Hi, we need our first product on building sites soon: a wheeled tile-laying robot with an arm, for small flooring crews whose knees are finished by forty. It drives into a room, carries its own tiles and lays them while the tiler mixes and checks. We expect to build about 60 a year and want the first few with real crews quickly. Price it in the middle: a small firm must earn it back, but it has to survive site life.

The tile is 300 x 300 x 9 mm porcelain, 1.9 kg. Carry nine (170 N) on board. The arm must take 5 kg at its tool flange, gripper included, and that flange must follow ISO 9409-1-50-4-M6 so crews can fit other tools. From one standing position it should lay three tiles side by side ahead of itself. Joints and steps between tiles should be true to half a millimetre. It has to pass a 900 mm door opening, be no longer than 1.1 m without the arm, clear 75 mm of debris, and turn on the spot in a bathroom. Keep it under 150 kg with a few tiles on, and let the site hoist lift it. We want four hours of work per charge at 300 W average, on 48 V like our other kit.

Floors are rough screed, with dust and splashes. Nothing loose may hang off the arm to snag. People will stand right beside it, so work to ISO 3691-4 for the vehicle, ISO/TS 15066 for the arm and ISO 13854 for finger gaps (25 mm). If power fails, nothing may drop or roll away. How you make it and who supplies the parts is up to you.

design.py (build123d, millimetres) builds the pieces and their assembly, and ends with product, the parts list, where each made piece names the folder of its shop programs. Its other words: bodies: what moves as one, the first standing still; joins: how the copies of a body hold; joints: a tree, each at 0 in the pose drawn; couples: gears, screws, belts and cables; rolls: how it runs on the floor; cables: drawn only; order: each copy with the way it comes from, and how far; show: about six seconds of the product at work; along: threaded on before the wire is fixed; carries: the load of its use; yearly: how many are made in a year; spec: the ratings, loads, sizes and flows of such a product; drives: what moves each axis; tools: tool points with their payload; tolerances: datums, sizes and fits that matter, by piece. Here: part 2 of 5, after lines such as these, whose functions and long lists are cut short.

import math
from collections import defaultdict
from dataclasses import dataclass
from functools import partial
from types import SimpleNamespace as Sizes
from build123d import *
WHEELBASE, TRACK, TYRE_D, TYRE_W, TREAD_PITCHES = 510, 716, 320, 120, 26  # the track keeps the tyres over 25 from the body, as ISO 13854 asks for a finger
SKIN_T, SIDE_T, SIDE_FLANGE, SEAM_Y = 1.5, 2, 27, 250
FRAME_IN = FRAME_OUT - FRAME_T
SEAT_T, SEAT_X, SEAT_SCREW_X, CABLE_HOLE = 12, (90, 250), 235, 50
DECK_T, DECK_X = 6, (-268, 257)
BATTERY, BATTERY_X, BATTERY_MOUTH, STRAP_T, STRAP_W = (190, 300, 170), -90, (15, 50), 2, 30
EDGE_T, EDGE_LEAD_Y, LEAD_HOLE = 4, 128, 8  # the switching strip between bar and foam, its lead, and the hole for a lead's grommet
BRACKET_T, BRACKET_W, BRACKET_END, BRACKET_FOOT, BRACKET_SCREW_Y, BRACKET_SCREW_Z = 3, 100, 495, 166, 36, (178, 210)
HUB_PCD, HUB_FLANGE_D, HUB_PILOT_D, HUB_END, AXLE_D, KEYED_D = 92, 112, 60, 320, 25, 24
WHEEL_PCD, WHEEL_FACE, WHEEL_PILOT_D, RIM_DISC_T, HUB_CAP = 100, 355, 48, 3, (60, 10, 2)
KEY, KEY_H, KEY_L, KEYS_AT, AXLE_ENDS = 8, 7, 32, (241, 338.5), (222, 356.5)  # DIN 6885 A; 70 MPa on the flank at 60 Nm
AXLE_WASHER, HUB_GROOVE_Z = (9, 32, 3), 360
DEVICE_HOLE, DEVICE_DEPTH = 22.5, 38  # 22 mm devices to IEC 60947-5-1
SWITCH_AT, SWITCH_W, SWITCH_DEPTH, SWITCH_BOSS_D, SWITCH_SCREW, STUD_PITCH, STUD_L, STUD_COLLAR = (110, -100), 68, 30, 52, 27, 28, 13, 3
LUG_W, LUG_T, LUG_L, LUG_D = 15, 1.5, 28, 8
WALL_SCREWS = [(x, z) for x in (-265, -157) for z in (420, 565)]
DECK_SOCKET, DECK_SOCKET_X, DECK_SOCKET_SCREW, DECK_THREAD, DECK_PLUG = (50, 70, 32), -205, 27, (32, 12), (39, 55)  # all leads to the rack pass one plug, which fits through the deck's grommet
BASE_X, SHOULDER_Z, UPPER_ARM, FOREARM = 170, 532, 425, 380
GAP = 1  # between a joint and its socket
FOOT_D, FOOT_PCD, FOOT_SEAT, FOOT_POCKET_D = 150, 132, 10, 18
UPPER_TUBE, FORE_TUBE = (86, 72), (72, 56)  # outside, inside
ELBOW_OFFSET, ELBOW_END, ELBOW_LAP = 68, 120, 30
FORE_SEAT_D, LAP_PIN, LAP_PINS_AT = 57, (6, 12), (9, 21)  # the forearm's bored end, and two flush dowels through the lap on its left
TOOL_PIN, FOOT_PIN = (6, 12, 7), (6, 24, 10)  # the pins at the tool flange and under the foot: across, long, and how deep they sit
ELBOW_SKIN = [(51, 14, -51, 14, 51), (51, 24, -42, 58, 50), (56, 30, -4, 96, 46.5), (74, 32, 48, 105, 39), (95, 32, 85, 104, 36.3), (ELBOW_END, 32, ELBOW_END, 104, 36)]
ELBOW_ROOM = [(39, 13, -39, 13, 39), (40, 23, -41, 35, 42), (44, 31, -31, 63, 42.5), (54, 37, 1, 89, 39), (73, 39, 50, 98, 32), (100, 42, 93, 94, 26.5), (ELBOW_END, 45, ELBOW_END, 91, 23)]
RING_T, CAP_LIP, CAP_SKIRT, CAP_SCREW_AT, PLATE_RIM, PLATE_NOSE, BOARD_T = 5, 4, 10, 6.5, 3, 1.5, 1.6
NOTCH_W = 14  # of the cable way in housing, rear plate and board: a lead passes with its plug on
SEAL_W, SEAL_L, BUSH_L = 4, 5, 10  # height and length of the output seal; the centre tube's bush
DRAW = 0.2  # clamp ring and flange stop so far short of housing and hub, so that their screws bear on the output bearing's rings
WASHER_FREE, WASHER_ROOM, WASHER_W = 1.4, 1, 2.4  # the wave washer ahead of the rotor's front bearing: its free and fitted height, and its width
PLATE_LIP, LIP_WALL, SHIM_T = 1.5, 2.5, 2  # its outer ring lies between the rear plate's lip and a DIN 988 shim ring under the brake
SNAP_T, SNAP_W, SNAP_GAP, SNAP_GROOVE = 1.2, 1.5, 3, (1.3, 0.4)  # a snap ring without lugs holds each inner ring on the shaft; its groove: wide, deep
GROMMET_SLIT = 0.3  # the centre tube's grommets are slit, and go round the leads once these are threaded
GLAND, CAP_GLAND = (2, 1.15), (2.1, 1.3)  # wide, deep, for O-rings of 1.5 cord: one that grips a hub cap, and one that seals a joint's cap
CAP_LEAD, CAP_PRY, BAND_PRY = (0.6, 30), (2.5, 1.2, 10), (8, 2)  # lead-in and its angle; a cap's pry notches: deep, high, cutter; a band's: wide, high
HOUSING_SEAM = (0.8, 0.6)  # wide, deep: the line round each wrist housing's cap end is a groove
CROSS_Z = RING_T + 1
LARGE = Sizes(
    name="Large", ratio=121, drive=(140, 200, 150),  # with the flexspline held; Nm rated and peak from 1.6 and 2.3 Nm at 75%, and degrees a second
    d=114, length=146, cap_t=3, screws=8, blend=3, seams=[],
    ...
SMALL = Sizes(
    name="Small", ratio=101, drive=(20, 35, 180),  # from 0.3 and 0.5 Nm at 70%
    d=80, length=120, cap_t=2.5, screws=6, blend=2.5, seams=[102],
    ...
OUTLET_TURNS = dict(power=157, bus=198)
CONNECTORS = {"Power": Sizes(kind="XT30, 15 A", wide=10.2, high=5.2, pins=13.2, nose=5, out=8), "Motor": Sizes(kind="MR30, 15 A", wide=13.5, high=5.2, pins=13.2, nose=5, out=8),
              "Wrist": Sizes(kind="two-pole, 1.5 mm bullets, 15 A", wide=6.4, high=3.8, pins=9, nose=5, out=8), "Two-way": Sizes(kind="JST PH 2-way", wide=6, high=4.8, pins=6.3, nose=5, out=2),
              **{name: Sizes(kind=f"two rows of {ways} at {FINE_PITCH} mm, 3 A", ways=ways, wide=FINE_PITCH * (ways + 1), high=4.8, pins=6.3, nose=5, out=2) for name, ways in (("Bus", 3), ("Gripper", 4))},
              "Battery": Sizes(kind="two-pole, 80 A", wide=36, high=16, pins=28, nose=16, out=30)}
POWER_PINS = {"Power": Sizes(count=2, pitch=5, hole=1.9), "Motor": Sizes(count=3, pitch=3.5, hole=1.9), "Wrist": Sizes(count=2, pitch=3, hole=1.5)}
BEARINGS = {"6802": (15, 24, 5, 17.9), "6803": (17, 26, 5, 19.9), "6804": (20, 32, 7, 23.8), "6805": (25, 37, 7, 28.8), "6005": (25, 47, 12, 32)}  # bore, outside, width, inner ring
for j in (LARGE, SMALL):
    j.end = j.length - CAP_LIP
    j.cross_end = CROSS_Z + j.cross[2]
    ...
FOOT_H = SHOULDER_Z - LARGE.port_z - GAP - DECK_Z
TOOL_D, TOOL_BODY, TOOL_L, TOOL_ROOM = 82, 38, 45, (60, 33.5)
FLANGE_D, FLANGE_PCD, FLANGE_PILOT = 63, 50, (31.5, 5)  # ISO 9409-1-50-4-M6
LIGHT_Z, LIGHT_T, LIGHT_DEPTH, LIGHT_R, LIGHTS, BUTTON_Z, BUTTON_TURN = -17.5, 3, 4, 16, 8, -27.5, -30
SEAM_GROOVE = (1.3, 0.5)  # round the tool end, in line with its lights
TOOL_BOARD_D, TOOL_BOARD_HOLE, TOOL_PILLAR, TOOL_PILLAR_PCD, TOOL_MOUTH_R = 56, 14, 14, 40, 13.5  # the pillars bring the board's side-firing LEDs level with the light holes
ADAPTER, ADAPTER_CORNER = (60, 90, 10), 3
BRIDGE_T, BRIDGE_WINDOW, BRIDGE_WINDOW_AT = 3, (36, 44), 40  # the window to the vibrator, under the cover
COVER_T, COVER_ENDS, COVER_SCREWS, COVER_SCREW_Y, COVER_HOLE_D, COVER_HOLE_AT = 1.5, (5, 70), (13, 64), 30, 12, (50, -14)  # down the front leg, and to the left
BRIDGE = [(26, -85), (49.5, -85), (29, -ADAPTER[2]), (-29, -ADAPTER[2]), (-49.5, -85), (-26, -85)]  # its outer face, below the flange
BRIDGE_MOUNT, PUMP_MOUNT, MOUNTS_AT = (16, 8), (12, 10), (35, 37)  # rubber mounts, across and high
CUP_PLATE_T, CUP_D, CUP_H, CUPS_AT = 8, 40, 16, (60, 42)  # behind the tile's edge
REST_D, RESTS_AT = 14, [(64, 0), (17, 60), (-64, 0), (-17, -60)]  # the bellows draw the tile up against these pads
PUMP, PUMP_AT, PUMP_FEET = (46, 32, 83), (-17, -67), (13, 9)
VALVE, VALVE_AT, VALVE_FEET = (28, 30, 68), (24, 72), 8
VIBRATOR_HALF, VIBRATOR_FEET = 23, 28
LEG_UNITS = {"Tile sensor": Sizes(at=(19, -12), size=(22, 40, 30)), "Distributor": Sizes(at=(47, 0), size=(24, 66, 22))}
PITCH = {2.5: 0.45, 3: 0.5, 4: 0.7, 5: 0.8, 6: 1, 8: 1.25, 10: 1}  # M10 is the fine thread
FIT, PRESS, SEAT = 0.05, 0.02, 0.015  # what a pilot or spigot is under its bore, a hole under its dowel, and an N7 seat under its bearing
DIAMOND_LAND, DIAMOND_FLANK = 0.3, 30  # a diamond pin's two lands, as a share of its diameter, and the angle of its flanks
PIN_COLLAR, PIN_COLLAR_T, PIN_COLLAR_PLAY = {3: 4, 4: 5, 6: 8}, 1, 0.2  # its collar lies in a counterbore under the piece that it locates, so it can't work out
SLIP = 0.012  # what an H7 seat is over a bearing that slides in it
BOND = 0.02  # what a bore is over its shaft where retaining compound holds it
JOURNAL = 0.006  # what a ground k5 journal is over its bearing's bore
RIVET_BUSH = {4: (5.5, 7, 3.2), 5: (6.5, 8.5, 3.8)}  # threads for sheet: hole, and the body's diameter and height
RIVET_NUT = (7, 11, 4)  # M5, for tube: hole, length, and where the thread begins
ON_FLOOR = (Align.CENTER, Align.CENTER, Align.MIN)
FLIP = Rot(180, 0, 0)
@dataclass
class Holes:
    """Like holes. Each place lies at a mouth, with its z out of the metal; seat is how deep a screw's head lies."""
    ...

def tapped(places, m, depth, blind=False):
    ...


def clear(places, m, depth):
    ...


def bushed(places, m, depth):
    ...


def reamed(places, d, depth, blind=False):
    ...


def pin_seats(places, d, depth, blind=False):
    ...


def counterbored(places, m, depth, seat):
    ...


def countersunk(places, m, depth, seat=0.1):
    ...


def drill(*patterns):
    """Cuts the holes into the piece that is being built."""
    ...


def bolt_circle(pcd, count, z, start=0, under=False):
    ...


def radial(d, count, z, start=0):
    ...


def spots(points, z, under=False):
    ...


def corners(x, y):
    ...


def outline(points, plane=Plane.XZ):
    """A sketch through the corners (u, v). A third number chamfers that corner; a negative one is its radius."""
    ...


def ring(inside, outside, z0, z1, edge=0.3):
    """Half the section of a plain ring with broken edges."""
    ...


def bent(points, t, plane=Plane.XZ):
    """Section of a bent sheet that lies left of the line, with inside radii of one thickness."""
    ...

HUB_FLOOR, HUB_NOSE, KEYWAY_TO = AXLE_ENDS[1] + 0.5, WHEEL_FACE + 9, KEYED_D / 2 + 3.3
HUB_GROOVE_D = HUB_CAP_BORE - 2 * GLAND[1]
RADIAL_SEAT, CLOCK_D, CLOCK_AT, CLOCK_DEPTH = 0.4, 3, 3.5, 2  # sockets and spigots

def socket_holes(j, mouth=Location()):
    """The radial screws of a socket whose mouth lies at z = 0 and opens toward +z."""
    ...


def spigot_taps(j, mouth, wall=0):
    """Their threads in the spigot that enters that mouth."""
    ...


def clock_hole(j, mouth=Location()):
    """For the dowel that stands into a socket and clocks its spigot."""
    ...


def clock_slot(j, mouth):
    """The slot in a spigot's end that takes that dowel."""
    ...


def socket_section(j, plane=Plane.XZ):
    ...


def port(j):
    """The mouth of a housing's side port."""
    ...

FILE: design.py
def joint_holes(j):
    """All screw patterns of a joint, and the pairs of diamond pins that back them up in torque: each has a tight seat in one piece and a hole in the other."""
    half, (pin, _, pin_in), tip = 180 / j.screws, j.pin, -GAP - j.socket
    thread = lambda screw, grip: round(screw[1] - grip + 1.5 * PITCH[screw[0]] + 0.1, 1)
    clamp_seat = j.clamp[0]
    return Sizes(
        clamp=counterbored(bolt_circle(j.clamp_pcd, j.screws, 0, half, True), j.clamp[0], RING_T - DRAW, clamp_seat),
        clamp_taps=tapped(bolt_circle(j.clamp_pcd, j.screws, RING_T, half, True), j.clamp[0], thread(j.clamp, RING_T - clamp_seat), True),
        flange=counterbored(bolt_circle(j.flange_pcd, j.screws, tip, 0, True), j.flange[0], CROSS_Z - tip, CROSS_Z - tip - j.flange_grip),
        flange_taps=tapped(bolt_circle(j.flange_pcd, j.screws, CROSS_Z + DRAW, 0, True), j.flange[0], thread(j.flange, j.flange_grip), True),
        flange_pins=reamed(bolt_circle(j.flange_pcd, 2, tip, half, True), pin, CROSS_Z - tip),
        flange_pin_seats=pin_seats(bolt_circle(j.flange_pcd, 2, CROSS_Z + DRAW, half, True), pin, pin_in, True),
        spigot_taps=spigot_taps(j, Pos(0, 0, -GAP)),
        spline=clear(bolt_circle(j.spline_pcd, j.screws, j.hub_end + j.spline[1], half), j.spline_screw[0], j.spline[1]),
        spline_taps=tapped(bolt_circle(j.spline_pcd, j.screws, j.hub_end, half), j.spline_screw[0], j.hub_end - j.cross_end),
        spline_pins=Holes(bolt_circle(j.spline_pcd, 2, j.hub_end + j.spline[1]), pin, j.spline[1]),
        spline_pin_seats=pin_seats(bolt_circle(j.spline_pcd, 2, j.hub_end), pin, j.hub_end - j.cross_end),
        cup_pins=Holes(bolt_circle(j.cup_pcd, 2, j.bulkhead[0] - j.cup_boss[1], half, True), pin, j.cup_boss[1]),
        cup_pin_seats=pin_seats(bolt_circle(j.cup_pcd, 2, j.bulkhead[0], half, True), pin, j.bulkhead[1] - j.bulkhead[0]),
        cup=clear(bolt_circle(j.cup_pcd, j.screws, j.bulkhead[0] - j.cup_boss[1], 0, True), j.cup_screw[0], j.cup_boss[1]),
        cup_taps=tapped(bolt_circle(j.cup_pcd, j.screws, j.bulkhead[0], 0, True), j.cup_screw[0], j.bulkhead[1] - j.bulkhead[0]),
        plate=clear(bolt_circle(j.pillar_pcd, 4, j.step + PLATE_RIM, 45), 3, PLATE_RIM),
        plate_taps=tapped(bolt_circle(j.pillar_pcd, 4, j.step, 45), 3, 6, True),
        brake=clear(bolt_circle(j.brake_pcd, 3, j.brake_end, 60), j.brake_screw[0], j.brake[1]),
        brake_taps=tapped(bolt_circle(j.brake_pcd, 3, j.brake_z, 60), j.brake_screw[0], j.plate_t + PLATE_NOSE),
        board=Holes(bolt_circle(j.pillar_pcd, 4, BOARD_T, 45), 3.2, BOARD_T),
        cap=countersunk(radial(j.d, 3, j.end - CAP_SCREW_AT, 60), 3, (j.d - j.room_d) / 2 + 0.2, RADIAL_SEAT),
        cap_taps=tapped(radial(j.room_d - 2 * FIT, 3, j.end - CAP_SCREW_AT, 60), 3, 4.4),
        port=socket_holes(j, port(j)),
        clock=clock_hole(j, port(j)))


LARGE.holes, SMALL.holes = joint_holes(LARGE), joint_holes(SMALL)


def barrel(j, stock=0):
    """A housing's outside: the barrel, and the side port that blends into it."""
    with BuildPart() as skin:
        with Locations((0, 0, RING_T - stock)):
            Cylinder(j.d / 2, j.end - RING_T + 2 * stock, align=ON_FLOOR, rotation=(0, 0, 180))
        with BuildSketch(Plane(port(j)).offset(stock)):
            Circle(j.port_d / 2)
        extrude(amount=-j.port_face - stock)
        fillet(skin.edges().filter_by(GeomType.BSPLINE), j.blend)
    return skin.part


def housing(j):
    """A barrel with a side port. From the front: output bearing, gear, bulkhead with seal, motor, and the room for brake and board."""
    front, back = j.bulkhead
    bores = [(j.cross[1], j.cross_end), j.gear_room, (j.cup_room_d, front - 1), (j.cup_boss[0], front), (j.land_d + 2, back - j.input_seal[1]),
             (j.input_seal[0], back), (j.stator[0] - 2, j.motor[1]), (j.stator[0], j.step), (j.room_d, j.end)]
    steps = [p for (d, z), (_, before) in zip(bores, [(0, RING_T), *bores]) for p in ((d / 2, before), (d / 2, z))]
    for k in (0, 11, 15):  # lead-ins for bearing, seal and stator
        steps[k] += (0.5,)
    with BuildPart() as body:
        add(barrel(j))
        revolve(outline([(0, RING_T), *lead_in(steps), (0, j.end)]), Axis.Z, mode=Mode.SUBTRACT)
        for z in j.seams:
            with BuildSketch(Plane.XZ), Locations((-j.d / 2, z)):
                Rectangle(2 * HOUSING_SEAM[1], HOUSING_SEAM[0])
            revolve(axis=Axis.Z, mode=Mode.SUBTRACT)
        mouth = Plane(port(j))
        revolve(socket_section(j, Plane(mouth.origin, mouth.x_dir, -mouth.y_dir)), Axis(mouth.origin, mouth.z_dir), mode=Mode.SUBTRACT)
        with BuildSketch(Plane.YZ.offset(j.well[1])):  # the cables turn in this well, and run along the slot to the board's room
            with Locations((0, j.port_z)):
                Circle(j.well[0] / 2)
            SlotCenterPoint((0, (j.port_z + j.step + PLATE_RIM) / 2), (0, j.port_z), NOTCH_W)
        extrude(amount=j.port_face, mode=Mode.SUBTRACT)
        drill(j.holes.clamp_taps, j.holes.cup_taps, j.holes.cup_pin_seats, j.holes.plate_taps, j.holes.cap, j.holes.port, j.holes.clock)
    return body.part


def lead_in(steps):
    """A bore's steps, with its front opened by a chamfer, and its back by the slope that eases the cap's O-ring in."""
    (r0, z0, c0), (r1, z1), (c1, angle) = steps[0], steps[-1], CAP_LEAD
    return [(r0 + c0, z0), (r0, z0 + c0), *steps[1:-1], (r1, z1 - c1 / math.tan(math.radians(angle))), (r1 + c1, z1)]


def clamp_ring(j):
    bore, nose = j.neck_d / 2 + SEAL_W, (j.cross[1] - FIT) / 2
    with BuildPart() as clamp:
        revolve(outline([(bore, 0, 0.4), (j.d / 2, 0, 0.4), (j.d / 2, RING_T - DRAW), (nose, RING_T - DRAW), (nose, CROSS_Z, 0.3), (bore, CROSS_Z, 0.2)]), Axis.Z)
        drill(j.holes.clamp)
    return clamp.part


def output_hub(j):
    """Carries the output bearing's inner ring, the circular spline, the rotor's front bearing and the centre tube."""
    boss, seat, rim = (j.boss_d - FIT) / 2, j.cross[0] / 2, j.spline[0] / 2
    bearing, floor, tube = (BEARINGS[j.front][1] + SLIP) / 2, j.hub_end - j.pilot[1], (j.tube[0] + BOND) / 2
    washer, shoulder, recess = j.front_z - WASHER_ROOM, bearing - WASHER_W - 0.1, j.shaft_start - 0.6
    with BuildPart() as hub:
        revolve(outline([(j.tube[1] / 2, 0, 0.8), (boss, 0, 0.5), (boss, CROSS_Z + DRAW), (seat, CROSS_Z + DRAW, 0.5), (seat, j.cross_end), (j.neck_d / 2, j.cross_end), (j.neck_d / 2, j.cross_end + 1),
                         (rim, j.cross_end + 1, 0.3), (rim, j.hub_end, 0.3), (j.pilot[0] / 2, j.hub_end, 0.3), (j.pilot[0] / 2, floor), (bearing, floor, 0.4), (bearing, washer),
                         (shoulder, washer), (shoulder, recess), (tube, recess, 0.4), (tube, TUBE_START), (j.tube[1] / 2, TUBE_START)]), Axis.Z)
        drill(j.holes.flange_taps, j.holes.flange_pin_seats, j.holes.spline_taps, j.holes.spline_pin_seats)
    return hub.part


TUBE_START = 2


def output_flange(j):
    """Clamps the inner ring, runs in the lip seal, and enters the neighbour's socket."""
    spigot, tip = (j.spigot_d - FIT) / 2, -GAP - j.socket
    with BuildPart() as flange:
        revolve(outline([(j.boss_d / 2, tip, 1.5), (spigot, tip, 0.8), (spigot, -GAP, 0.3), (j.neck_d / 2, -GAP), (j.neck_d / 2, CROSS_Z, 0.6), (j.boss_d / 2, CROSS_Z, 0.4)]), Axis.Z)
        extrude(clock_slot(j, Pos(0, 0, -GAP)), CLOCK_DEPTH, mode=Mode.SUBTRACT)
        drill(j.holes.flange, j.holes.flange_pins, j.holes.spigot_taps)
    return flange.part


def shaft_flats(j):
    """From and to of the flats that drive wave generator and brake."""
    return (j.front_z + BEARINGS[j.front][2], j.wave_end), (j.brake_z + 1, j.brake_end + 0.5)


def rotor_shaft(j):
    front, rear = ((BEARINGS[size][0] + JOURNAL) / 2 for size in (j.front, j.rear))
    seat, bore, tail = (j.seat_d - 0.02) / 2, j.shaft_bore / 2, front
    (wave0, wave1), (brake0, brake1) = shaft_flats(j)
    start, magnet, rotor = j.shaft_start, j.motor[1], (j.rotor_seat_d - 0.04) / 2
    with BuildPart() as shaft:
        revolve(outline([(bore, start, 0.3), (front, start, 0.4), (front, wave0), (seat, wave0), (seat, wave1), (j.land_d / 2, wave1, 0.4), (j.land_d / 2, magnet - 2),
                         (rotor + 2, magnet - 2, 0.3), (rotor + 2, magnet, 0.3), (rotor, magnet), (rotor, j.rear_z, 0.3), (rear, j.rear_z), (rear, brake0, 0.15),
                         (seat, brake0), (seat, brake1, 0.15), (tail, brake1), (tail, j.shaft_end, 0.4), (bore, j.shaft_end, 0.3)]), Axis.Z)
        with BuildSketch(Plane.XZ), Locations((front, j.front_z - SNAP_GROOVE[0]), (rear, j.rear_end)):
            Rectangle(2 * SNAP_GROOVE[1], SNAP_GROOVE[0], align=(Align.CENTER, Align.MIN))
        revolve(axis=Axis.Z, mode=Mode.SUBTRACT)
        for z0, z1 in shaft_flats(j):
            with Locations((j.flat, 0, z0)):
                Box(3, j.seat_d, z1 - z0, align=(Align.MIN, Align.CENTER, Align.MIN), mode=Mode.SUBTRACT)
    return shaft.part


def centre_tube(j):
    """Ground outside, bonded into the hub against its shoulder, and stepped for the output's encoder ring."""
    (outside, bore), seat, shoulder = (d / 2 for d in j.tube), j.ring_seat_d / 2, j.shaft_end + 1
    with BuildPart() as tube:
        revolve(outline([(bore, TUBE_START, 0.3), (outside, TUBE_START, 0.3), (outside, shoulder), (seat, shoulder), (seat, j.encoder_z, 0.2), (bore, j.encoder_z, 0.3)]), Axis.Z)
    return tube.part


def rear_plate(j):
    """Carries the rotor's rear bearing behind a lip, its shim ring and the brake; the notch lets the cables by."""
    seat, shim, lip, floor = (BEARINGS[j.rear][1] + SLIP) / 2, j.shim[1] / 2 + 0.1, j.rear_z - PLATE_LIP, j.rear_end - DRAW
    start, pilot, rim, boss = j.step - PLATE_NOSE, (j.stator[0] - FIT) / 2, j.room_d / 2 - 0.5, j.brake[0] / 2
    with BuildPart() as plate:
        revolve(outline([(seat - PLATE_LIP, lip, 0.2), (seat + LIP_WALL, lip, 0.4), (seat + LIP_WALL, start), (pilot, start, 0.4), (pilot, j.step), (rim, j.step), (rim, j.step + PLATE_RIM, 0.3),
                         (boss, j.step + PLATE_RIM), (boss, j.brake_z, 0.3), (shim, j.brake_z, 0.3), (shim, floor), (seat, floor, 0.4), (seat, j.rear_z), (seat - PLATE_LIP, j.rear_z)]), Axis.Z)
        with BuildSketch(Plane.XY.offset(start)), Locations((j.notch_r, 0)):
            RectangleRounded(j.d, NOTCH_W, 3.5, align=(Align.MIN, Align.CENTER))
        extrude(amount=j.plate_t + PLATE_NOSE, mode=Mode.SUBTRACT)
        drill(j.holes.plate, j.holes.brake_taps)
    return plate.part


CAP_GROOVE_AT = 1.5  # from the lip


def cap(j):
    skirt, start = j.room_d / 2 - FIT, j.end - CAP_SKIRT
    groove0, groove1, root = j.end - CAP_GROOVE_AT - CAP_GLAND[0], j.end - CAP_GROOVE_AT, j.room_d / 2 - CAP_GLAND[1]
    with BuildPart() as lid:
        revolve(outline([(skirt - 4, start, 0.3), (skirt, start, 0.5), (skirt, groove0), (root, groove0), (root, groove1), (skirt, groove1), (skirt, j.end), (j.d / 2, j.end),
                         (j.d / 2, j.length, -2.5), (0, j.length), (0, j.length - j.cap_t), (skirt - 4, j.length - j.cap_t)]), Axis.Z)
        deep, high, cutter = CAP_PRY
        with BuildSketch(Plane.XY.offset(j.end)), PolarLocations(j.d / 2 - deep + cutter / 2, 2, 90):
            Circle(cutter / 2)
        extrude(amount=high, mode=Mode.SUBTRACT)
        drill(j.holes.cap_taps)
    return lid.part


BOARD_CORNER = 2


def driver_board(j):
    with BuildPart() as board:
        with BuildSketch():
            Circle(j.board_d / 2)
            Circle(j.board_hole / 2, mode=Mode.SUBTRACT)  # the leads to the centre tube
            with Locations((j.board_notch, 0)):  # the leads from motor, brake and port
                RectangleRounded(j.d, NOTCH_W, BOARD_CORNER, align=(Align.MIN, Align.CENTER), mode=Mode.SUBTRACT)
        extrude(amount=BOARD_T)
        drill(j.holes.board)
        for kind, mouth in sockets(j).values():
            if row := POWER_PINS.get(kind):  # the finer holes are in the board's layout only
                drill(Holes([mouth * Pos(-CONNECTORS[kind].pins, row.pitch * (k - (row.count - 1) / 2), 0) for k in range(row.count)], row.hole, BOARD_T))
    return board.part


def facing_in(r, turn):
    return Rot(0, 0, turn) * Pos(r, 0, BOARD_T) * Rot(0, 0, 180)


def sockets(j):
    """Each socket's kind and mouth, with x out of it. All lie on top of the board, under the cap: four face its notch, and two the centre tube."""
    inlets = {name: ("Two-way" if name == "brake" else name.title(), Pos(x, y, BOARD_T)) for name, (x, y) in j.inlets.items()}
    return inlets | {name + " on": (kind, facing_in(r, OUTLET_TURNS[name])) for name, (kind, r) in j.outlets.items()}


BAND_SIZE = 0.98  # of the port that it grips


def band(j):
    """An endless ring over a socket's screws. A blade in its notch lifts it, and it is stretched onto the neighbour to free them."""
    inside = round(BAND_SIZE * j.port_d / 2, 1)
    with BuildPart() as cover:
        revolve(outline([(inside, -j.band, 1), (j.d / 2, -j.band, -0.6), (j.d / 2, 0, -0.6), (inside, 0)]), Axis.Z)
        Box(j.d, *BAND_PRY, align=(Align.MAX, Align.CENTER, Align.MAX), mode=Mode.SUBTRACT)
    return cover.part


def collar(j, tube_d, outside, reach):
    """The same where a tube enters; it slides along the tube."""
    inside, lip = round(BAND_SIZE * j.port_d / 2, 1), tube_d / 2 + 0.1
    with BuildPart() as cover:
        revolve(outline([(inside, -j.band, 1), (outside / 2, -j.band, -0.6), (outside / 2, reach / 3, -5), (lip + 1.5, reach), (lip, reach), (lip, 0), (inside, 0)]), Axis.Z)
    return cover.part


def make_large_housing(): return housing(LARGE)
def make_small_housing(): return housing(SMALL)
def make_large_clamp_ring(): return clamp_ring(LARGE)
def make_small_clamp_ring(): return clamp_ring(SMALL)
def make_large_output_hub(): return output_hub(LARGE)
def make_small_output_hub(): return output_hub(SMALL)
def make_large_output_flange(): return output_flange(LARGE)
def make_small_output_flange(): return output_flange(SMALL)
def make_large_rotor_shaft(): return rotor_shaft(LARGE)
def make_small_rotor_shaft(): return rotor_shaft(SMALL)
def make_large_centre_tube(): return centre_tube(LARGE)
def make_small_centre_tube(): return centre_tube(SMALL)
def make_large_rear_plate(): return rear_plate(LARGE)
def make_small_rear_plate(): return rear_plate(SMALL)
def make_large_cap(): return cap(LARGE)
def make_small_cap(): return cap(SMALL)
def make_large_driver_board(): return driver_board(LARGE)
def make_small_driver_board(): return driver_board(SMALL)
def make_large_band(): return band(LARGE)
def make_small_band(): return band(SMALL)
def make_large_collar(): return collar(LARGE, UPPER_TUBE[0], 110, 12)
def make_small_collar(): return collar(SMALL, FORE_TUBE[0], SMALL.d, 6)


# ---------------------------------------------------------------- foot, links and tool end
foot_holes = clear(bolt_circle(FOOT_PCD, 4, FOOT_SEAT), 8, FOOT_SEAT)
foot_dowels = Holes(bolt_circle(FOOT_PCD, 2, 0, 45, under=True), 6, 9, ream=True, blind=True)
foot_socket, foot_clock = socket_holes(LARGE, Pos(0, 0, FOOT_H)), clock_hole(LARGE, Pos(0, 0, FOOT_H))


def make_foot():
    neck, floor = FOOT_H - LARGE.band, FOOT_H - LARGE.socket
    with BuildPart() as foot:
        revolve(outline([(50, 0, 0.5), (FOOT_D / 2, 0, 0.5), (FOOT_D / 2, FOOT_SEAT - 1, -4), (56, 68, -30), (56, neck, 0.5), (LARGE.port_d / 2, neck), (LARGE.port_d / 2, FOOT_H, 0.4),
                         (LARGE.spigot_d / 2, FOOT_H, 0.5), (LARGE.spigot_d / 2, floor), (38, floor, 0.5), (38, floor - 6), (50, floor - 18)]), Axis.Z)
        with BuildSketch(Plane.XY.offset(FOOT_SEAT)), PolarLocations(FOOT_PCD / 2 + FOOT_POCKET_D / 2, 4):
            SlotCenterToCenter(FOOT_POCKET_D, FOOT_POCKET_D)
        extrude(amount=FOOT_H, mode=Mode.SUBTRACT)
        drill(foot_holes, foot_dowels, foot_socket, foot_clock)
    return foot.part


UPPER_L = UPPER_ARM - 2 * LARGE.port_face
UPPER_ENDS = Location(), Pos(0, 0, UPPER_L) * FLIP
upper_taps = [spigot_taps(LARGE, mouth, (LARGE.spigot_d - UPPER_TUBE[1]) / 2 + 0.2) for mouth in UPPER_ENDS]


def make_upper_arm():
    (outside, bore), spigot, deep = (d / 2 for d in UPPER_TUBE), (LARGE.spigot_d - FIT) / 2, LARGE.socket - 0.5
    with BuildPart() as tube:
        revolve(outline([(bore, -deep, 0.5), (spigot, -deep, 0.8), (spigot, 0), (outside, 0), (outside, UPPER_L), (spigot, UPPER_L), (spigot, UPPER_L + deep, 0.8), (bore, UPPER_L + deep, 0.5)]), Axis.Z)
        for mouth in UPPER_ENDS:
            extrude(clock_slot(LARGE, mouth), CLOCK_DEPTH, mode=Mode.SUBTRACT)
        drill(*upper_taps)
    return tube.part


def elbow_loft(rows):
    with BuildPart() as sweep_of_bend:
        for x0, deep0, x1, deep1, half in rows:
            inner, outer = Vector(x0, 0, -deep0), Vector(x1, 0, -deep1)
            across = (inner - outer).normalized()
            with BuildSketch(Plane((inner + outer) / 2, x_dir=across, z_dir=Vector(0, 1, 0).cross(across))):
                Ellipse((inner - outer).length / 2, half)
        loft()
    return sweep_of_bend.part


elbow_socket, elbow_clock = socket_holes(LARGE), clock_hole(LARGE)
ELBOW_BORE, ELBOW_SPIGOT = 2 * ELBOW_ROOM[-1][4], FORE_SEAT_D - 0.2
elbow_pins = reamed(spots([(ELBOW_END + s, 0) for s in LAP_PINS_AT], -ELBOW_OFFSET - ELBOW_SPIGOT / 2, under=True), LAP_PIN[0] - PRESS, (ELBOW_SPIGOT - ELBOW_BORE) / 2 + 0.5)


def make_elbow():  # its socket opens toward +z, and the forearm leaves along +x
    end = Plane((ELBOW_END, 0, -ELBOW_OFFSET), x_dir=(0, 1, 0), z_dir=(1, 0, 0))
    with BuildPart() as elbow:
        Cylinder(LARGE.port_d / 2, LARGE.band, align=(Align.CENTER, Align.CENTER, Align.MAX))
        revolve(socket_section(LARGE), Axis.Z, mode=Mode.SUBTRACT)
        drill(elbow_socket, elbow_clock)
        add(elbow_loft(ELBOW_SKIN))
        with BuildSketch(end):
            Circle(ELBOW_SPIGOT / 2)
        extrude(amount=ELBOW_LAP)
        chamfer(elbow.faces().sort_by(Axis.X)[-1].edges(), 0.5)
        add(elbow_loft(ELBOW_ROOM), mode=Mode.SUBTRACT)
        with BuildSketch(end):
            Circle(ELBOW_BORE / 2)
        extrude(amount=ELBOW_LAP, mode=Mode.SUBTRACT)
        drill(elbow_pins)
    return elbow.part


FORE_L = FOREARM - SMALL.port_face - ELBOW_END
fore_taps = spigot_taps(SMALL, Location(), (SMALL.spigot_d - FORE_TUBE[1]) / 2 + 0.2)
fore_pin_seats = reamed([place for s in LAP_PINS_AT for place in radial(FORE_TUBE[0], 1, FORE_L - s, 180)], LAP_PIN[0] - PRESS, (FORE_TUBE[0] - FORE_SEAT_D) / 2 + 0.3)


def make_forearm():  # z = 0 at the wrist's port; the far end is bonded and pinned over the elbow's spigot
    (outside, bore), spigot, deep = (d / 2 for d in FORE_TUBE), (SMALL.spigot_d - FIT) / 2, SMALL.socket - 0.5
    seat, floor = FORE_SEAT_D / 2, FORE_L - ELBOW_LAP - 1
    with BuildPart() as tube:
        revolve(outline([(bore, -deep, 0.5), (spigot, -deep, 0.6), (spigot, 0), (outside, 0), (outside, FORE_L), (seat, FORE_L, 0.5), (seat, floor), (bore, floor)]), Axis.Z)
        extrude(clock_slot(SMALL, Location()), CLOCK_DEPTH, mode=Mode.SUBTRACT)
        drill(fore_taps, fore_pin_seats)
    return tube.part


tool_socket, tool_clock = socket_holes(SMALL), clock_hole(SMALL)
tool_taps = tapped(bolt_circle(FLANGE_PCD, 4, -TOOL_L, 45, under=True), 6, TOOL_L - TOOL_ROOM[1])
tool_dowel = Holes(bolt_circle(FLANGE_PCD, 1, -TOOL_L, under=True), 6, 7, ream=True, blind=True)
tool_pillar_taps = tapped(bolt_circle(TOOL_PILLAR_PCD, 4, -TOOL_ROOM[1], BUTTON_TURN + 45), 3, 7, blind=True)
tool_light_holes = Holes(radial(TOOL_D - 2 * LIGHT_DEPTH, LIGHTS, LIGHT_Z), 2.5, (TOOL_D - TOOL_ROOM[0]) / 2 - LIGHT_DEPTH + 0.1)
BUTTON_SEAT, BUTTON_M, BUTTON_L = 1.2, 10, 14  # the seat and thread of button and outlet
tool_button_hole, tool_outlet_hole = (Holes([place], BUTTON_M, (TOOL_D - TOOL_ROOM[0]) / 2 + 0.6, tap=True, counterbore=16, seat=BUTTON_SEAT)
                                      for place in radial(TOOL_D, 2, BUTTON_Z, BUTTON_TURN))
LIGHT_CENTRE = TOOL_D / 2 - LIGHT_DEPTH + LIGHT_R


def make_tool_housing():
    pilot, neck, r = FLANGE_PILOT[0] / 2, SMALL.port_d / 2, TOOL_D / 2
    upper, lower, root = LIGHT_Z + SEAM_GROOVE[0] / 2, LIGHT_Z - SEAM_GROOVE[0] / 2, r - SEAM_GROOVE[1]
    with BuildPart() as tool:
        revolve(outline([(SMALL.spigot_d / 2, 0, 0.5), (neck, 0, 0.3), (neck, -SMALL.band), (r, -SMALL.band, 0.8), (r, upper), (root, upper), (root, lower), (r, lower), (r, -TOOL_BODY, -2),
                         (FLANGE_D / 2, -TOOL_BODY), (FLANGE_D / 2, -TOOL_L, 0.5), (pilot, -TOOL_L, 0.5), (pilot, FLANGE_PILOT[1] - TOOL_L), (0, FLANGE_PILOT[1] - TOOL_L), (0, -TOOL_ROOM[1]),
                         (TOOL_ROOM[0] / 2, -TOOL_ROOM[1]), (TOOL_ROOM[0] / 2, -SMALL.socket), (SMALL.spigot_d / 2, -SMALL.socket)]), Axis.Z)
        with BuildSketch(Plane.XY.offset(LIGHT_Z)), PolarLocations(LIGHT_CENTRE, LIGHTS):
            Circle(LIGHT_R)
        extrude(amount=LIGHT_T / 2 + 0.1, both=True, mode=Mode.SUBTRACT)
        drill(tool_socket, tool_clock, tool_taps, tool_dowel, tool_pillar_taps, tool_light_holes, tool_button_hole, tool_outlet_hole)
    return tool.part


def make_light_guide():
    with BuildPart() as guide:
        with BuildSketch():
            Circle(TOOL_D / 2)
            with Locations((LIGHT_CENTRE, 0)):
                Circle(LIGHT_R - 0.1, mode=Mode.INTERSECT)
            Rectangle(2 * TOOL_D, 16, mode=Mode.INTERSECT)
        extrude(amount=LIGHT_T)
    return guide.part


tool_board_holes = Holes(bolt_circle(TOOL_PILLAR_PCD, 4, BOARD_T, BUTTON_TURN + 45), 3.2, BOARD_T)
TOOL_SOCKETS = {name: (kind, facing_in(TOOL_MOUTH_R, BUTTON_TURN + turn)) for name, kind, turn in (("gripper", "Gripper", 0), ("bus", "Bus", 90), ("button", "Two-way", 180))}


def make_tool_board():
    with BuildPart() as board:
        with BuildSketch():
            Circle(TOOL_BOARD_D / 2)
            Circle(TOOL_BOARD_HOLE / 2, mode=Mode.SUBTRACT)  # the leads of button and outlet come up here
        extrude(amount=BOARD_T)
        drill(tool_board_holes)
    return board.part


# ================================================================ gripper (z = 0 at the tool flange)
adapter_holes = clear(bolt_circle(FLANGE_PCD, 4, 0, 45), 6, ADAPTER[2])
adapter_dowel = pin_seats(bolt_circle(FLANGE_PCD, 1, 0), TOOL_PIN[0], ADAPTER[2])


def make_adapter():
    with BuildPart() as plate:
        with BuildSketch():
            RectangleRounded(*ADAPTER[:2], ADAPTER_CORNER)
        extrude(amount=-ADAPTER[2])
        with BuildSketch():
            Circle((FLANGE_PILOT[0] - FIT) / 2)
        extrude(amount=FLANGE_PILOT[1] - 1)
        chamfer(plate.faces().sort_by(Axis.Z)[-1].edges(), 0.5)
        drill(adapter_holes, adapter_dowel)
    return plate.part


def rear_leg(along, y=0, out=0):
    """A place on the bridge's rear leg, with z out of it and x down it."""
    top, foot = (Vector(x, 0, z) for x, z in BRIDGE[3:5])
    down = (foot - top).normalized()
    return Plane(top + down * along + Vector(0, y, 0), x_dir=down, z_dir=Vector(0, 1, 0).cross(down)).location * Pos(0, 0, out)


def ears(unit):
    return [(0, side * (unit.size[1] / 2 + 5)) for side in (-1, 1)]


bridge_holes = clear(bolt_circle(FLANGE_PCD, 4, -ADAPTER[2] - BRIDGE_T, 45, under=True), 6, BRIDGE_T)
bridge_foot_seats = bushed(spots(corners(*MOUNTS_AT), BRIDGE[0][1], under=True), 4, BRIDGE_T)
bridge_leg_seats = bushed([rear_leg(*unit.at) * place for unit in LEG_UNITS.values() for place in spots(ears(unit), 0)], 4, BRIDGE_T)
FRONT_LEG = Rot(0, 0, 180) * rear_leg(0)
cover_holes = clear(spots([(along, side * COVER_SCREW_Y) for along in COVER_SCREWS for side in (-1, 1)], COVER_T), 3, COVER_T)
bridge_cover_taps = tapped([FRONT_LEG * place * Pos(0, 0, -COVER_T) for place in cover_holes.places], 3, BRIDGE_T)


def make_bridge():
    with BuildPart() as bridge:
        extrude(bent(BRIDGE, BRIDGE_T), ADAPTER[1] / 2, both=True)
        with BuildSketch(Plane(FRONT_LEG)), Locations((BRIDGE_WINDOW_AT, 0)):
            RectangleRounded(*BRIDGE_WINDOW, 4)
        extrude(amount=-BRIDGE_T, mode=Mode.SUBTRACT)
        drill(bridge_holes, bridge_foot_seats, bridge_leg_seats, bridge_cover_taps)
    return bridge.part


def make_bridge_cover():
    with BuildPart() as cover:
        with BuildSketch(), Locations((sum(COVER_ENDS) / 2, 0)):
            RectangleRounded(COVER_ENDS[1] - COVER_ENDS[0], ADAPTER[1], 2)
        extrude(amount=COVER_T)
        drill(cover_holes, Holes(spots([COVER_HOLE_AT], COVER_T), COVER_HOLE_D, COVER_T))
    return cover.part


PUMP_SPOTS = [(PUMP_AT[0] + x, PUMP_AT[1] + y) for x, y in corners(*PUMP_FEET)]
VALVE_SPOTS = [(VALVE_AT[0] + side * VALVE_FEET, VALVE_AT[1]) for side in (-1, 1)]
cup_taps = tapped([Pos(x, y, 0) * Rot(0, 0, -45 if x * y > 0 else 45) for x, y in corners(*CUPS_AT)], 5, CUP_PLATE_T)
rest_taps = tapped(spots(RESTS_AT, -CUP_PLATE_T, under=True), 5, CUP_PLATE_T)
mount_holes, pump_holes = (clear(spots(places, -CUP_PLATE_T, under=True), 4, CUP_PLATE_T) for places in (corners(*MOUNTS_AT), PUMP_SPOTS))
cup_plate_holes = clear(spots([*VALVE_SPOTS, (0, -VIBRATOR_FEET), (0, VIBRATOR_FEET)], -CUP_PLATE_T, under=True), 4, CUP_PLATE_T)

def make_cup_plate():
    x, y = CUPS_AT[0] + 12, CUPS_AT[1] + 11
    with BuildPart() as plate:
        extrude(outline([(x, -y, -10), (x, y, -10), (42, y, -6), (42, 86, -6), (6, 86, -6), (6, y, -6), (-x, y, -10), (-x, -y, -10), (-42, -y, -6), (-42, -83, -6), (8, -83, -6), (8, -y, -6)], Plane.XY), CUP_PLATE_T, dir=(0, 0, -1))
        drill(cup_taps, rest_taps, mount_holes, pump_holes, cup_plate_holes)
    return plate.part


# ================================================================ bought parts, modelled to their sizes
HEADS = {"Cap": ("ISO4762", {2.5: (4.5, 2.5, 2), 3: (5.5, 3, 2.5), 4: (7, 4, 3), 5: (8.5, 5, 4), 6: (10, 6, 5), 8: (13, 8, 6)}),  # across, high, key
         "Button": ("ISO7380", {3: (5.7, 1.65, 2), 4: (7.6, 2.2, 2.5), 5: (9.5, 2.75, 3), 8: (14, 4.4, 5)}),
         "Flat": ("ISO10642", {3: (6.72, 1.86, 2), 5: (11.2, 3.1, 3), 6: (13.44, 3.72, 4)})}


def make_screw(kind, m, length):
    across, high, key = HEADS[kind][1][m]
    head, top = {"Cap": ([(m / 2, 0), (across / 2, 0), (across / 2, high, m / 12), (0, high)], high),
                 "Button": ([(m / 2, 0), (across / 2, 0), (across / 2, 0.2 * high), (0.33 * across, high, -0.5 * high), (0, high)], high),
                 "Flat": ([(m / 2, -high), (across / 2, 0), (0, 0)], 0)}[kind]
    with BuildPart() as screw:
        revolve(outline([(0, -length), (m / 2, -length, 0.11 * m), *head]), Axis.Z)
        with BuildSketch(Plane.XY.offset(top)):
            RegularPolygon(key / 2, 6, major_radius=False)
        extrude(amount=-0.55 * high, mode=Mode.SUBTRACT)
    return screw.part


def make_wheel_bolt():
    with BuildPart() as bolt:
        revolve(outline([(0, -12), (4, -12, 0.6), (4, 0), (0, 0)]), Axis.Z)
        with BuildSketch():
            RegularPolygon(6.5, 6, major_radius=False)
        extrude(amount=5.3)
    return bolt.part


def make_tapping_screw():
    with BuildPart() as screw:
        revolve(outline([(0, -9.5), (1.45, -8), (1.45, 0), (2.8, 0), (2.8, 2.2, -1), (0, 2.2)]), Axis.Z)
    return screw.part


def make_ring(inside, outside, z0, z1, edge=0.3):
    """A bearing ring, seal, bush or washer."""
    with BuildPart() as part:
        revolve(ring(inside, outside, z0, z1, edge), Axis.Z)
    return part.part


def make_bearing_ring(size, outer):
    bore, outside, width, middle = BEARINGS[size]
    return make_ring(middle + 0.2, outside, 0, width) if outer else make_ring(bore, middle, 0, width)


def make_dowel(d, length):
    with BuildPart() as dowel:
        revolve(outline([(0, 0), (d / 2, 0, d / 10), (d / 2, length, d / 10), (0, length)]), Axis.Z)
    return dowel.part


def make_diamond_pin(d, length, depth):
    """A round shank, a collar, and a head that bears only along y. Along x, which points to the pilot or the round dowel, its hole may lie 0.07 off."""
    head, land, slope = (d - FIT) / 2, DIAMOND_LAND * d / 2, math.tan(math.radians(DIAMOND_FLANK))
    waist, collar, top = land + math.sqrt(head ** 2 - land ** 2) * slope, PIN_COLLAR[d] / 2, depth - PIN_COLLAR_PLAY
    with BuildPart() as pin:
        revolve(outline([(0, 0), (d / 2, 0, d / 10), (d / 2, top - PIN_COLLAR_T), (collar, top - PIN_COLLAR_T), (collar, top), (head, top), (head, length, d / 10), (0, length)]), Axis.Z)
        with BuildSketch(Plane.XY.offset(top)):
            Circle(d)
            Polygon((waist, 0), (0, waist / slope), (-waist, 0), (0, -waist / slope), mode=Mode.SUBTRACT)
        extrude(amount=length - top, mode=Mode.SUBTRACT)
    return pin.part


def o_ring(bore):
    with BuildPart() as seal:
        Torus(bore / 2 + 0.75, 0.75)
    return seal.part


def make_o_ring(j): return o_ring(j.room_d - 2 * CAP_GLAND[1])
def make_hub_o_ring(): return o_ring(HUB_GROOVE_D)


def make_rivet_bush(m, t):  # its shank is serrated, and riveted flush with the sheet's face at z = 0; both are drawn plain
    hole, body, high = RIVET_BUSH[m]
    with BuildPart() as bush:
        revolve(outline([(m / 2, 0), (m / 2, -t - high), (body / 2, -t - high, 0.3), (body / 2, -t), (hole / 2 + PRESS, -t), (hole / 2 + PRESS, 0)]), Axis.Z)
    return bush.part


def make_rivet_nut():  # its sunk head and the bulge behind the wall are left off
    hole, length, start = RIVET_NUT
    with BuildPart() as nut:
        revolve(outline([(2.8, 0), (2.8, -start), (2.5, -start), (2.5, -length), (hole / 2 + PRESS, -length, 0.4), (hole / 2 + PRESS, 0)]), Axis.Z)
    return nut.part


def make_spacer(length, stud):
    with BuildPart() as spacer:
        with BuildSketch():
            RegularPolygon(2.75, 6, major_radius=False)
        extrude(amount=length)
        revolve(outline([(0, -stud), (1.5, -stud, 0.3), (1.5, 0), (0, 0)]), Axis.Z)
        drill(spacer_tap(length))
    return spacer.part


def spacer_tap(length):
    return tapped([Pos(0, 0, length)], 3, 7)


# ---------------------------------------------------------------- in the joints
def make_cross_ring(j, outer):
    """One ring of the crossed-roller bearing; the rollers' track is drawn as a vee on the inner ring."""
    bore, outside, width = j.cross
    middle, vee = (bore + outside) / 4 + (0.1 if outer else -0.1), width / 6
    track = [(middle, CROSS_Z), (middle, CROSS_Z + width / 2 - vee), (middle + vee, CROSS_Z + width / 2), (middle, CROSS_Z + width / 2 + vee), (middle, j.cross_end)]
    r = (outside if outer else bore) / 2
    with BuildPart() as part:
        revolve(outline([*track, (r, j.cross_end, 0.5), (r, CROSS_Z, 0.5)]), Axis.Z)
    return part.part


def make_circular_spline(j):
    bore, pilot, floor, top = j.cup_d / 2 + 0.1, (j.pilot[0] - FIT) / 2, j.hub_end - j.pilot[1] + 0.3, j.hub_end + j.spline[1]
    with BuildPart() as spline:
        revolve(outline([(bore, floor), (pilot, floor, 0.3), (pilot, j.hub_end), (j.spline[0] / 2, j.hub_end, 0.3), (j.spline[0] / 2, top, 0.3), (bore, top, 0.3)]), Axis.Z)
        drill(j.holes.spline, j.holes.spline_pins)
    return spline.part


CUP_WALL = 0.7


def make_flexspline(j):
    r, bore, boss = j.cup_d / 2, j.land_d / 2 + 1, (j.cup_boss[0] - FIT) / 2
    inner, outer = j.bulkhead[0] - j.cup_boss[1], j.bulkhead[0]
    with BuildPart() as cup:
        revolve(outline([(r - CUP_WALL, j.hub_end + 0.5), (r, j.hub_end + 0.5), (r, inner + CUP_WALL, -1.7), (boss, inner + CUP_WALL), (boss, outer, 0.3), (bore, outer), (bore, inner), (r - CUP_WALL, inner, -1)]), Axis.Z)
        drill(j.holes.cup, j.holes.cup_pins)
    return cup.part


def flatted_bore(j, z0):
    with BuildSketch(Plane.XY.offset(z0)) as bore:
        Circle(j.seat_d / 2)
        with Locations((j.flat + 0.02, 0)):
            Rectangle(5, j.seat_d, align=(Align.MIN, Align.CENTER), mode=Mode.SUBTRACT)
    return bore.sketch


def flatted_hub(j, points, z0, z1):
    with BuildPart() as hub:
        revolve(outline([(0, z0), *points, (0, z1)]), Axis.Z)
        extrude(flatted_bore(j, z0), z1 - z0, mode=Mode.SUBTRACT)
        chamfer([e for z in (z0, z1) for e in hub.faces().filter_by_position(Axis.Z, z - 0.01, z + 0.01)[0].inner_wires()[0].edges()], 0.2)
    return hub.part


def make_wave_generator(j):
    z0, z1 = shaft_flats(j)[0]
    r, nose, face, back = j.cup_d / 2 - CUP_WALL - 0.1, BEARINGS[j.front][3] / 2 + 0.3, j.hub_end + 1, j.hub_end + j.spline[1] - 0.5
    return flatted_hub(j, [(nose, z0), (nose, face), (r, face, 0.5), (r, back, 0.5), (j.land_d / 2 + 2, back), (j.land_d / 2 + 2, z1)], z0, z1)


def make_stator(j):
    outside, bore, heads = j.stator
    z0, z1, z2, z3 = j.motor
    with BuildPart() as stator:
        revolve(outline([(bore / 2 + 1.5, z0, -1.5), (heads / 2, z0, -1.5), (heads / 2, z1), (outside / 2 - 0.02, z1, 0.3), (outside / 2 - 0.02, z2), (heads / 2, z2), (heads / 2, z3, -1),
                         (bore / 2 + 1.5, z3, -1.5), (bore / 2 + 1.5, z2), (bore / 2, z2), (bore / 2, z1), (bore / 2 + 1.5, z1)]), Axis.Z)
    return stator.part


def make_rotor(j):
    return make_ring(j.rotor_seat_d, j.stator[1] - 1, *j.motor[1:3])


def make_input_seal(j):
    return make_lip_seal(j.land_d, j.input_seal[0], j.input_seal[1])


def make_output_seal(j):
    return make_lip_seal(j.neck_d, j.neck_d + 2 * SEAL_W, SEAL_L)


def make_lip_seal(shaft, bore, width):
    outside = bore + 0.2  # its rubber jacket grips
    with BuildPart() as seal:
        revolve(outline([(shaft / 2 + 0.8, 0), (outside / 2, 0, 0.3), (outside / 2, width, 0.3), (shaft / 2 + 0.8, width), (shaft / 2 - 0.1, width / 2 + 0.2), (shaft / 2 - 0.1, width / 2 - 0.2)]), Axis.Z)
    return seal.part


def make_bush(j):
    return make_ring(j.tube[0] + 0.1, j.shaft_bore + 0.04, 0, BUSH_L, 0.2)


def make_wave_washer(j):
    """Three waves at their free height, drawn into the hub. It only keeps the floating front bearing's balls in touch, and takes no thrust."""
    outside, swing = BEARINGS[j.front][1] / 2 - 0.1, (WASHER_FREE - j.washer_t) / 2
    wave = lambda r: Edge.make_spline([(Rot(0, 0, turn) * Pos(r, 0, swing * (math.cos(math.radians(3 * turn)) - 1))).position for turn in range(0, 360, 15)], periodic=True)
    with BuildPart() as washer:
        add(Solid.extrude(Face.make_surface_from_curves(wave(outside - WASHER_W), wave(outside)), Vector(0, 0, -j.washer_t)))
    return washer.part


def make_snap_ring(shaft):
    root = (shaft + JOURNAL) / 2 - SNAP_GROOVE[1]
    with BuildPart() as clip:
        with BuildSketch():
            Circle(root + SNAP_W)
            Circle(root, mode=Mode.SUBTRACT)
            Rectangle(shaft, SNAP_GAP, align=(Align.MIN, Align.CENTER), mode=Mode.SUBTRACT)
        extrude(amount=SNAP_T)
    return clip.part


def make_shim_ring(j):
    return make_ring(*j.shim, j.rear_end, j.rear_end + SHIM_T, 0.1)


def make_grommet(j):
    with BuildPart() as sleeve:
        add(grommet(j.tube[1], j.tube[0], 0.7, 5))
        Box(GROMMET_SLIT, j.d, j.d, align=(Align.CENTER, Align.MIN, Align.CENTER), mode=Mode.SUBTRACT)
    return sleeve.part


def make_deck_grommet():
    return grommet(CABLE_HOLE, CABLE_HOLE + 8, 2, DECK_T + 1)


def make_panel_grommet():
    return grommet(LEAD_HOLE, LEAD_HOLE + 4, 1.5, SKIN_T + BRACKET_T + 1)


def grommet(hole, flange, wall, length):
    outside = hole / 2 + wall / 4  # a quarter of its wall is squeezed
    with BuildPart() as sleeve:
        revolve(outline([(hole / 2 - wall, -length), (outside, -length, wall / 2), (outside, 0), (flange / 2, 0), (flange / 2, wall + 0.3), (hole / 2 - wall, wall + 0.3, -wall)]), Axis.Z)
    return sleeve.part


def make_brake(j):
    bore, disc = j.seat_d / 2 + 4.2, j.brake_pcd / 2 - 2.5
    with BuildPart() as brake:
        revolve(outline([(bore, j.brake_z), (j.brake[0] / 2, j.brake_z, 0.3), (j.brake[0] / 2, j.brake_end, 0.5), (bore, j.brake_end), (bore, j.brake_z + 4.2), (disc, j.brake_z + 4.2), (disc, j.brake_z + 1.8), (bore, j.brake_z + 1.8)]), Axis.Z)
        drill(j.holes.brake)
    return brake.part


def make_brake_disc(j):
    z0, z1 = shaft_flats(j)[1]
    hub, disc = j.seat_d / 2 + 4, j.brake_pcd / 2 - 3
    return flatted_hub(j, [(hub, z0), (hub, z0 + 1), (disc, z0 + 1), (disc, z0 + 3), (hub, z0 + 3), (hub, z1)], z0, z1)


def make_motor_encoder(j):
    """Slid onto the shaft's tail and bonded. A puller's claws go under its rim, and draw it off together with the output's ring."""
    bore, z0, outside, recess = (BEARINGS[j.front][0] + JOURNAL + BOND) / 2, shaft_flats(j)[1][1], j.encoder[0] / 2, j.encoder[1] / 2
    with BuildPart() as encoder:
        revolve(outline([(bore, z0, 0.3), (outside - 2.5, z0), (outside - 2.5, z0 + 2), (outside, z0 + 2), (outside, j.encoder_z, 0.3), (recess, j.encoder_z), (recess, j.shaft_end), (bore, j.shaft_end)]), Axis.Z)
    return encoder.part


def make_output_encoder(j):
    return make_ring(j.ring_seat_d + BOND, j.encoder[1] - 2, j.shaft_end + 1, j.encoder_z, 0.1)


def head_places(j):
    """The read heads under the board: over the motor's ring, and over the output's."""
    return [Rot(0, 0, turn) * Pos(r, 0, 0) for turn, r in zip((180, 90), j.heads)]


def make_encoder_head():
    with BuildPart() as head:
        Box(4, 5, 2.2, align=(Align.CENTER, Align.CENTER, Align.MAX))
    return head.part


def plug_section(c, grip=0):
    """The keyed opening of a socket: its two upper corners are cut off."""
    wall = c.high / 7 - grip
    half, key = c.wide / 2 - wall, c.high / 5
    return outline([(-half, wall), (half, wall), (half, c.high - wall, key), (-half, c.high - wall, key)], Plane.YZ)


def make_socket(kind):  # its contacts are left off
    c = CONNECTORS[kind]
    with BuildPart() as socket:
        Box(c.pins + 1.4, c.wide, c.high, align=(Align.MAX, Align.CENTER, Align.MIN))
        extrude(plug_section(c), c.nose + 0.2, dir=(-1, 0, 0), mode=Mode.SUBTRACT)
    return socket.part


def make_plug(kind):  # the grip of its contacts is drawn as a tight nose
    c = CONNECTORS[kind]
    with BuildPart() as plug:
        with Locations((0, 0, c.high / 2)):
            Box(c.out, c.wide, c.high - 0.6, align=(Align.MIN, Align.CENTER, Align.CENTER))
        extrude(plug_section(c, PRESS), c.nose, dir=(-1, 0, 0))
        chamfer(plug.faces().sort_by(Axis.X)[0].edges(), 0.3)
    return plug.part


# ---------------------------------------------------------------- wheels and their drives (z outward along the axle)
def other_side(points):
    return [(p[0], -p[1], *p[2:]) for p in points[::-1]]


def tread_block(middle, width, sink, lean):
    """A chevron block, so far from the tyre's middle and under its crown, and leaning with the shoulder."""
    notch = 4 if width > 20 else 0.5
    with BuildPart() as block:
        extrude(outline([(-width / 2, -5), (0, -5 - notch), (width / 2, -5), (width / 2, 9), (0, 9 - notch), (-width / 2, 9)], Plane.XY), 7.5, dir=(0, 0, -1))
    return Pos(TYRE_D / 2 - sink, 0, middle) * Rot(0, 90 - lean, 0) * block.part


def make_tyre():  # turf tread: staggered rows of chevron blocks, and a rib round each sidewall
    r, w = TYRE_D / 2, TYRE_W / 2
    side = [(r - 5, 14), (r - 10, 44), (r - 24, w - 3, -20), (r - 40, w), (r - 41, w + 1.2), (r - 43, w + 1.2), (r - 44, w + 0.3), (102, w - 2.5), (87.3, 51.6), (84.1, 47), (76.2, 47), (76.2, 38), (88, 42), (r - 43, w - 6), (r - 27, w - 9), (r - 16, 40), (r - 12, 14)]
    rows = [[(0, 26, 0.1, 0), (30, 26, 2.8, 9.5), (52.5, 14, 14, 47)], [(15, 26, 1, 4), (38.5, 15, 4.4, 11), (53, 12, 14.5, 47)]]
    blocks = [(half, tread_block(way * middle, width, sink, way * lean)) for half, row in enumerate(rows) for middle, width, sink, lean in row for way in (1, -1)[:1 + (middle > 0)]]
    with BuildPart() as tyre:
        revolve(outline(side + other_side(side)), Axis.Z)
        add([Rot(0, 0, (k + half / 2 + 0.25) * 360 / TREAD_PITCHES) * block for half, block in blocks for k in range(TREAD_PITCHES)])
    return tyre.part


DISC_Z = WHEEL_FACE - TRACK / 2
rim_holes = clear(bolt_circle(WHEEL_PCD, 4, DISC_Z + RIM_DISC_T, 45), 8, RIM_DISC_T)
VALVE_STEM = Rot(0, 0, 95) * Pos(69.1, 0, 27.3) * Rot(0, -36, 0)


def make_rim():  # 6 inch drop-centre rim with its disc
    bed = [(68, 24, -3), (76.2, 30, -3), (76.2, 47), (84, 47), (87, 51.5), (87, 55)]
    face = [(85, 55), (84.5, 52), (82.5, 49, -2), (74.2, 49, -3), (74.2, 31, -3), (66, 25, -3)]
    centre = WHEEL_PILOT_D / 2 + 0.1
    with BuildPart() as rim:
        revolve(outline([*bed, *face, (66, DISC_Z + RIM_DISC_T, -2), (centre, DISC_Z + RIM_DISC_T), (centre, DISC_Z, 0.4), (66, DISC_Z), *other_side(face), *other_side(bed)]), Axis.Z)
        drill(rim_holes)
    return rim.part


def make_tyre_valve():
    with BuildPart() as valve:
        revolve(outline([(0, 0), (4, 0), (6, 4), (4, 14), (3, 14), (3, 17), (4.5, 17), (4.5, 27, -1.5), (0, 27)]), Axis.Z)
    return valve.part


gearmotor_taps = tapped(bolt_circle(HUB_PCD, 4, FRAME_IN, 45), 8, 13), tapped(bolt_circle(HUB_PCD, 2, FRAME_IN), 5, 13)
GEARMOTOR_END, DRIVE_START = 32, AXLE_ENDS[0] - 4


def make_gearmotor():  # encoder, brake, motor and planetary gearbox in line
    pilot = (HUB_PILOT_D - FIT) / 2
    with BuildPart() as unit:
        revolve(outline([(0, 170), (42, 170, 2), (42, FRAME_IN - 13), (55, FRAME_IN - 13, 1), (55, FRAME_IN, 0.5), (pilot, FRAME_IN), (pilot, FRAME_IN + 2.4, 0.5),
                         (19.1, FRAME_IN + 2.4), (19.1, DRIVE_START - 0.2), (0, DRIVE_START - 0.2)]), Axis.Z)
        for z0, z1, side in ((GEARMOTOR_END, 56, 54), (56, 170, 60)):
            with BuildSketch(Plane.XY.offset(z0)):
                RectangleRounded(side, side, 7)
            extrude(amount=z1 - z0)
        with Locations((0, 34, 74)):
            Box(24, 12, 26)
        drill(*gearmotor_taps)
    return unit.part


def make_gearmotor_output():
    end = FRAME_IN + 0.5
    with BuildPart() as output:
        revolve(ring(KEYED_D, 38, DRIVE_START, end, 0.5), Axis.Z)
        with BuildSketch(Plane.XY.offset(DRIVE_START)):
            Rectangle(KEYWAY_TO, KEY, align=(Align.MIN, Align.CENTER))
        extrude(amount=end - DRIVE_START, mode=Mode.SUBTRACT)
    return output.part


def make_axle_washer():
    return make_ring(*AXLE_WASHER[:2], 0, AXLE_WASHER[2], 0.2)


def make_key():
    with BuildPart() as key:
        with BuildSketch(Plane.YZ):
            SlotOverall(KEY_L - 0.1, KEY - 0.02, rotation=90)
        extrude(amount=KEY_H)
    return key.part


# ---------------------------------------------------------------- supply and controls
def make_battery():
    with BuildPart() as battery:
        Box(*BATTERY, align=ON_FLOOR)
        fillet(battery.edges(), 4)
        for y in (-115, 115):  # lifting handles
            extrude(outline([(-50, 0), (-44, 0), (-44, 14, -4), (44, 14, -4), (44, 0), (50, 0), (50, 20, -10), (-50, 20, -10)], Plane((0, y, BATTERY[2]), (1, 0, 0), (0, -1, 0))), 8, both=True)
    return battery.part


def make_pad(*size):
    """A strip or mat of foam."""
    with BuildPart() as pad:
        Box(*size, align=ON_FLOOR)
    return pad.part


EAR_T = 3


def make_tray_unit(unit, fins=0):
    """A case on a base plate with screw ears, and its terminal strips."""
    length, width, height = unit.size
    with BuildPart() as case:
        with BuildSketch():
            RectangleRounded(length, width, 4)
        extrude(amount=EAR_T)
        with BuildSketch():
            RectangleRounded(length - 24, width, 3)
        extrude(amount=height - 8)
        with Locations((0, 0, height - 8)):
            with Locations(*[(x, 0) for x in unit.strips]):
                Box(14, width - 8, 8, align=ON_FLOOR)
            for side in (-1, 1)[:fins]:
                with Locations((side * 30, 0)), GridLocations(7, 0, 5, 1):
                    Box(2, width - 4, 7, align=ON_FLOOR)
        drill(clear(spots(unit.holes, EAR_T), 4, EAR_T))
    return case.part


WALL_UNIT = (WALL_SCREWS[-1][0] - WALL_SCREWS[0][0], WALL_SCREWS[-1][1] - WALL_SCREWS[0][1])
wall_unit_taps = tapped(spots(corners(WALL_UNIT[0] / 2, WALL_UNIT[1] / 2), 0, under=True), 4, 8)


def make_wall_unit(depth):
    """A finned computer case that is screwed to the rack's side from outside."""
    with BuildPart() as case:
        with BuildSketch():
            RectangleRounded(WALL_UNIT[0] + 20, WALL_UNIT[1] + 16, 5)
        extrude(amount=depth - 10)
        with Locations((0, 0, depth - 10)), GridLocations(12, 0, 10, 1):
            Box(3, WALL_UNIT[1], 10, align=ON_FLOOR)
        drill(wall_unit_taps)
    return case.part


def make_panel_device(front):
    """A device for a 22 mm hole, from the half section of what stands outside."""
    with BuildPart() as device:
        revolve(outline([(0, -DEVICE_DEPTH), (9.5, -DEVICE_DEPTH, 1), (9.5, -12), (11, -12), (11, 0), *front]), Axis.Z)
    return device.part


MUSHROOM = [(15, 0), (15, 9, 1), (10, 9), (10, 16), (20, 16), (20, 27, -8), (0, 27)]


def make_stop_button(): return make_panel_device(MUSHROOM)
def make_push_button(): return make_panel_device([(15, 0), (15, 11, 1), (12, 11), (12, 9), (0, 9)])
def make_charge_socket(): return make_panel_device([(15, 0), (15, 4), (13, 4), (13, 15, -2), (0, 15)])
def make_radio(): return make_panel_device([(25, 0), (23, 16, -7), (0, 16)])


switch_taps = tapped(spots(corners(SWITCH_SCREW, SWITCH_SCREW), -SKIN_T), 4, 10)
STUDS = spots([(-STUD_PITCH / 2, 0), (STUD_PITCH / 2, 0)], -SKIN_T - SWITCH_DEPTH - STUD_COLLAR, under=True)


def make_main_switch():  # z = 0 on the tail's outside
    with BuildPart() as switch:
        with BuildSketch(Plane.XY.offset(-SKIN_T)):
            RectangleRounded(SWITCH_W, SWITCH_W, 6)
        extrude(amount=-SWITCH_DEPTH)
        revolve(outline([(0, -SKIN_T), (SWITCH_BOSS_D / 2, -SKIN_T), (SWITCH_BOSS_D / 2, 8, -2), (0, 8)]), Axis.Z)
        extrude(outline([(-22, 8), (22, 8), (20, 24, -4), (-20, 24, -4)]), 5, both=True)
        with Locations(*STUDS):
            Box(LUG_W + 4.4, 24, STUD_COLLAR, align=(Align.CENTER, Align.CENTER, Align.MAX))
            Cylinder(4, STUD_L, align=ON_FLOOR)
            with GridLocations(LUG_W + 2.4, 0, 2, 1):  # two ribs keep each lug from turning
                Box(2, 24, LUG_T, align=ON_FLOOR)
        drill(switch_taps)
    return switch.part


def make_cable_lug():  # its insulating boot is left off
    with BuildPart() as lug:
        with BuildSketch():
            SlotCenterPoint((0, LUG_W / 3), (0, 0), LUG_W)
            Circle(4.2, mode=Mode.SUBTRACT)
        extrude(amount=LUG_T)
        with BuildSketch(Plane.XZ.offset(-LUG_L)), Locations((0, LUG_D / 2 + 0.2)):
            Circle(LUG_D / 2)
        extrude(amount=LUG_L / 2)
    return lug.part


def make_stud_nut():
    with BuildPart() as nut:
        with BuildSketch():
            RegularPolygon(6.5, 6, major_radius=False)
            Circle(4, mode=Mode.SUBTRACT)
        extrude(amount=6.8)
    return nut.part


deck_socket_taps = tapped(spots([(0, -DECK_SOCKET_SCREW), (0, DECK_SOCKET_SCREW)], 0, under=True), 5, 10)


def make_deck_socket():  # its keyed contacts are left off
    with BuildPart() as socket:
        with BuildSketch():
            RectangleRounded(*DECK_SOCKET[:2], 5)
        extrude(amount=DECK_SOCKET[2])
        Cylinder(DECK_THREAD[0] / 2, DECK_SOCKET[2] + DECK_THREAD[1], align=ON_FLOOR)
        chamfer(socket.faces().sort_by(Axis.Z)[-1].edges(), 0.8)
        drill(deck_socket_taps)
    return socket.part


def make_deck_plug():  # its screw ring turns, and the keyed body does not; both are drawn as one
    (thread, deep), (d, high) = DECK_THREAD, DECK_PLUG
    with BuildPart() as plug:
        revolve(outline([(thread / 2, 2), (d / 2, 2, 0.5), (d / 2, 20, 1), (d / 2 - 2, 20), (d / 2 - 2, high, -3), (0, high), (0, deep), (thread / 2, deep)]), Axis.Z)
    return plug.part
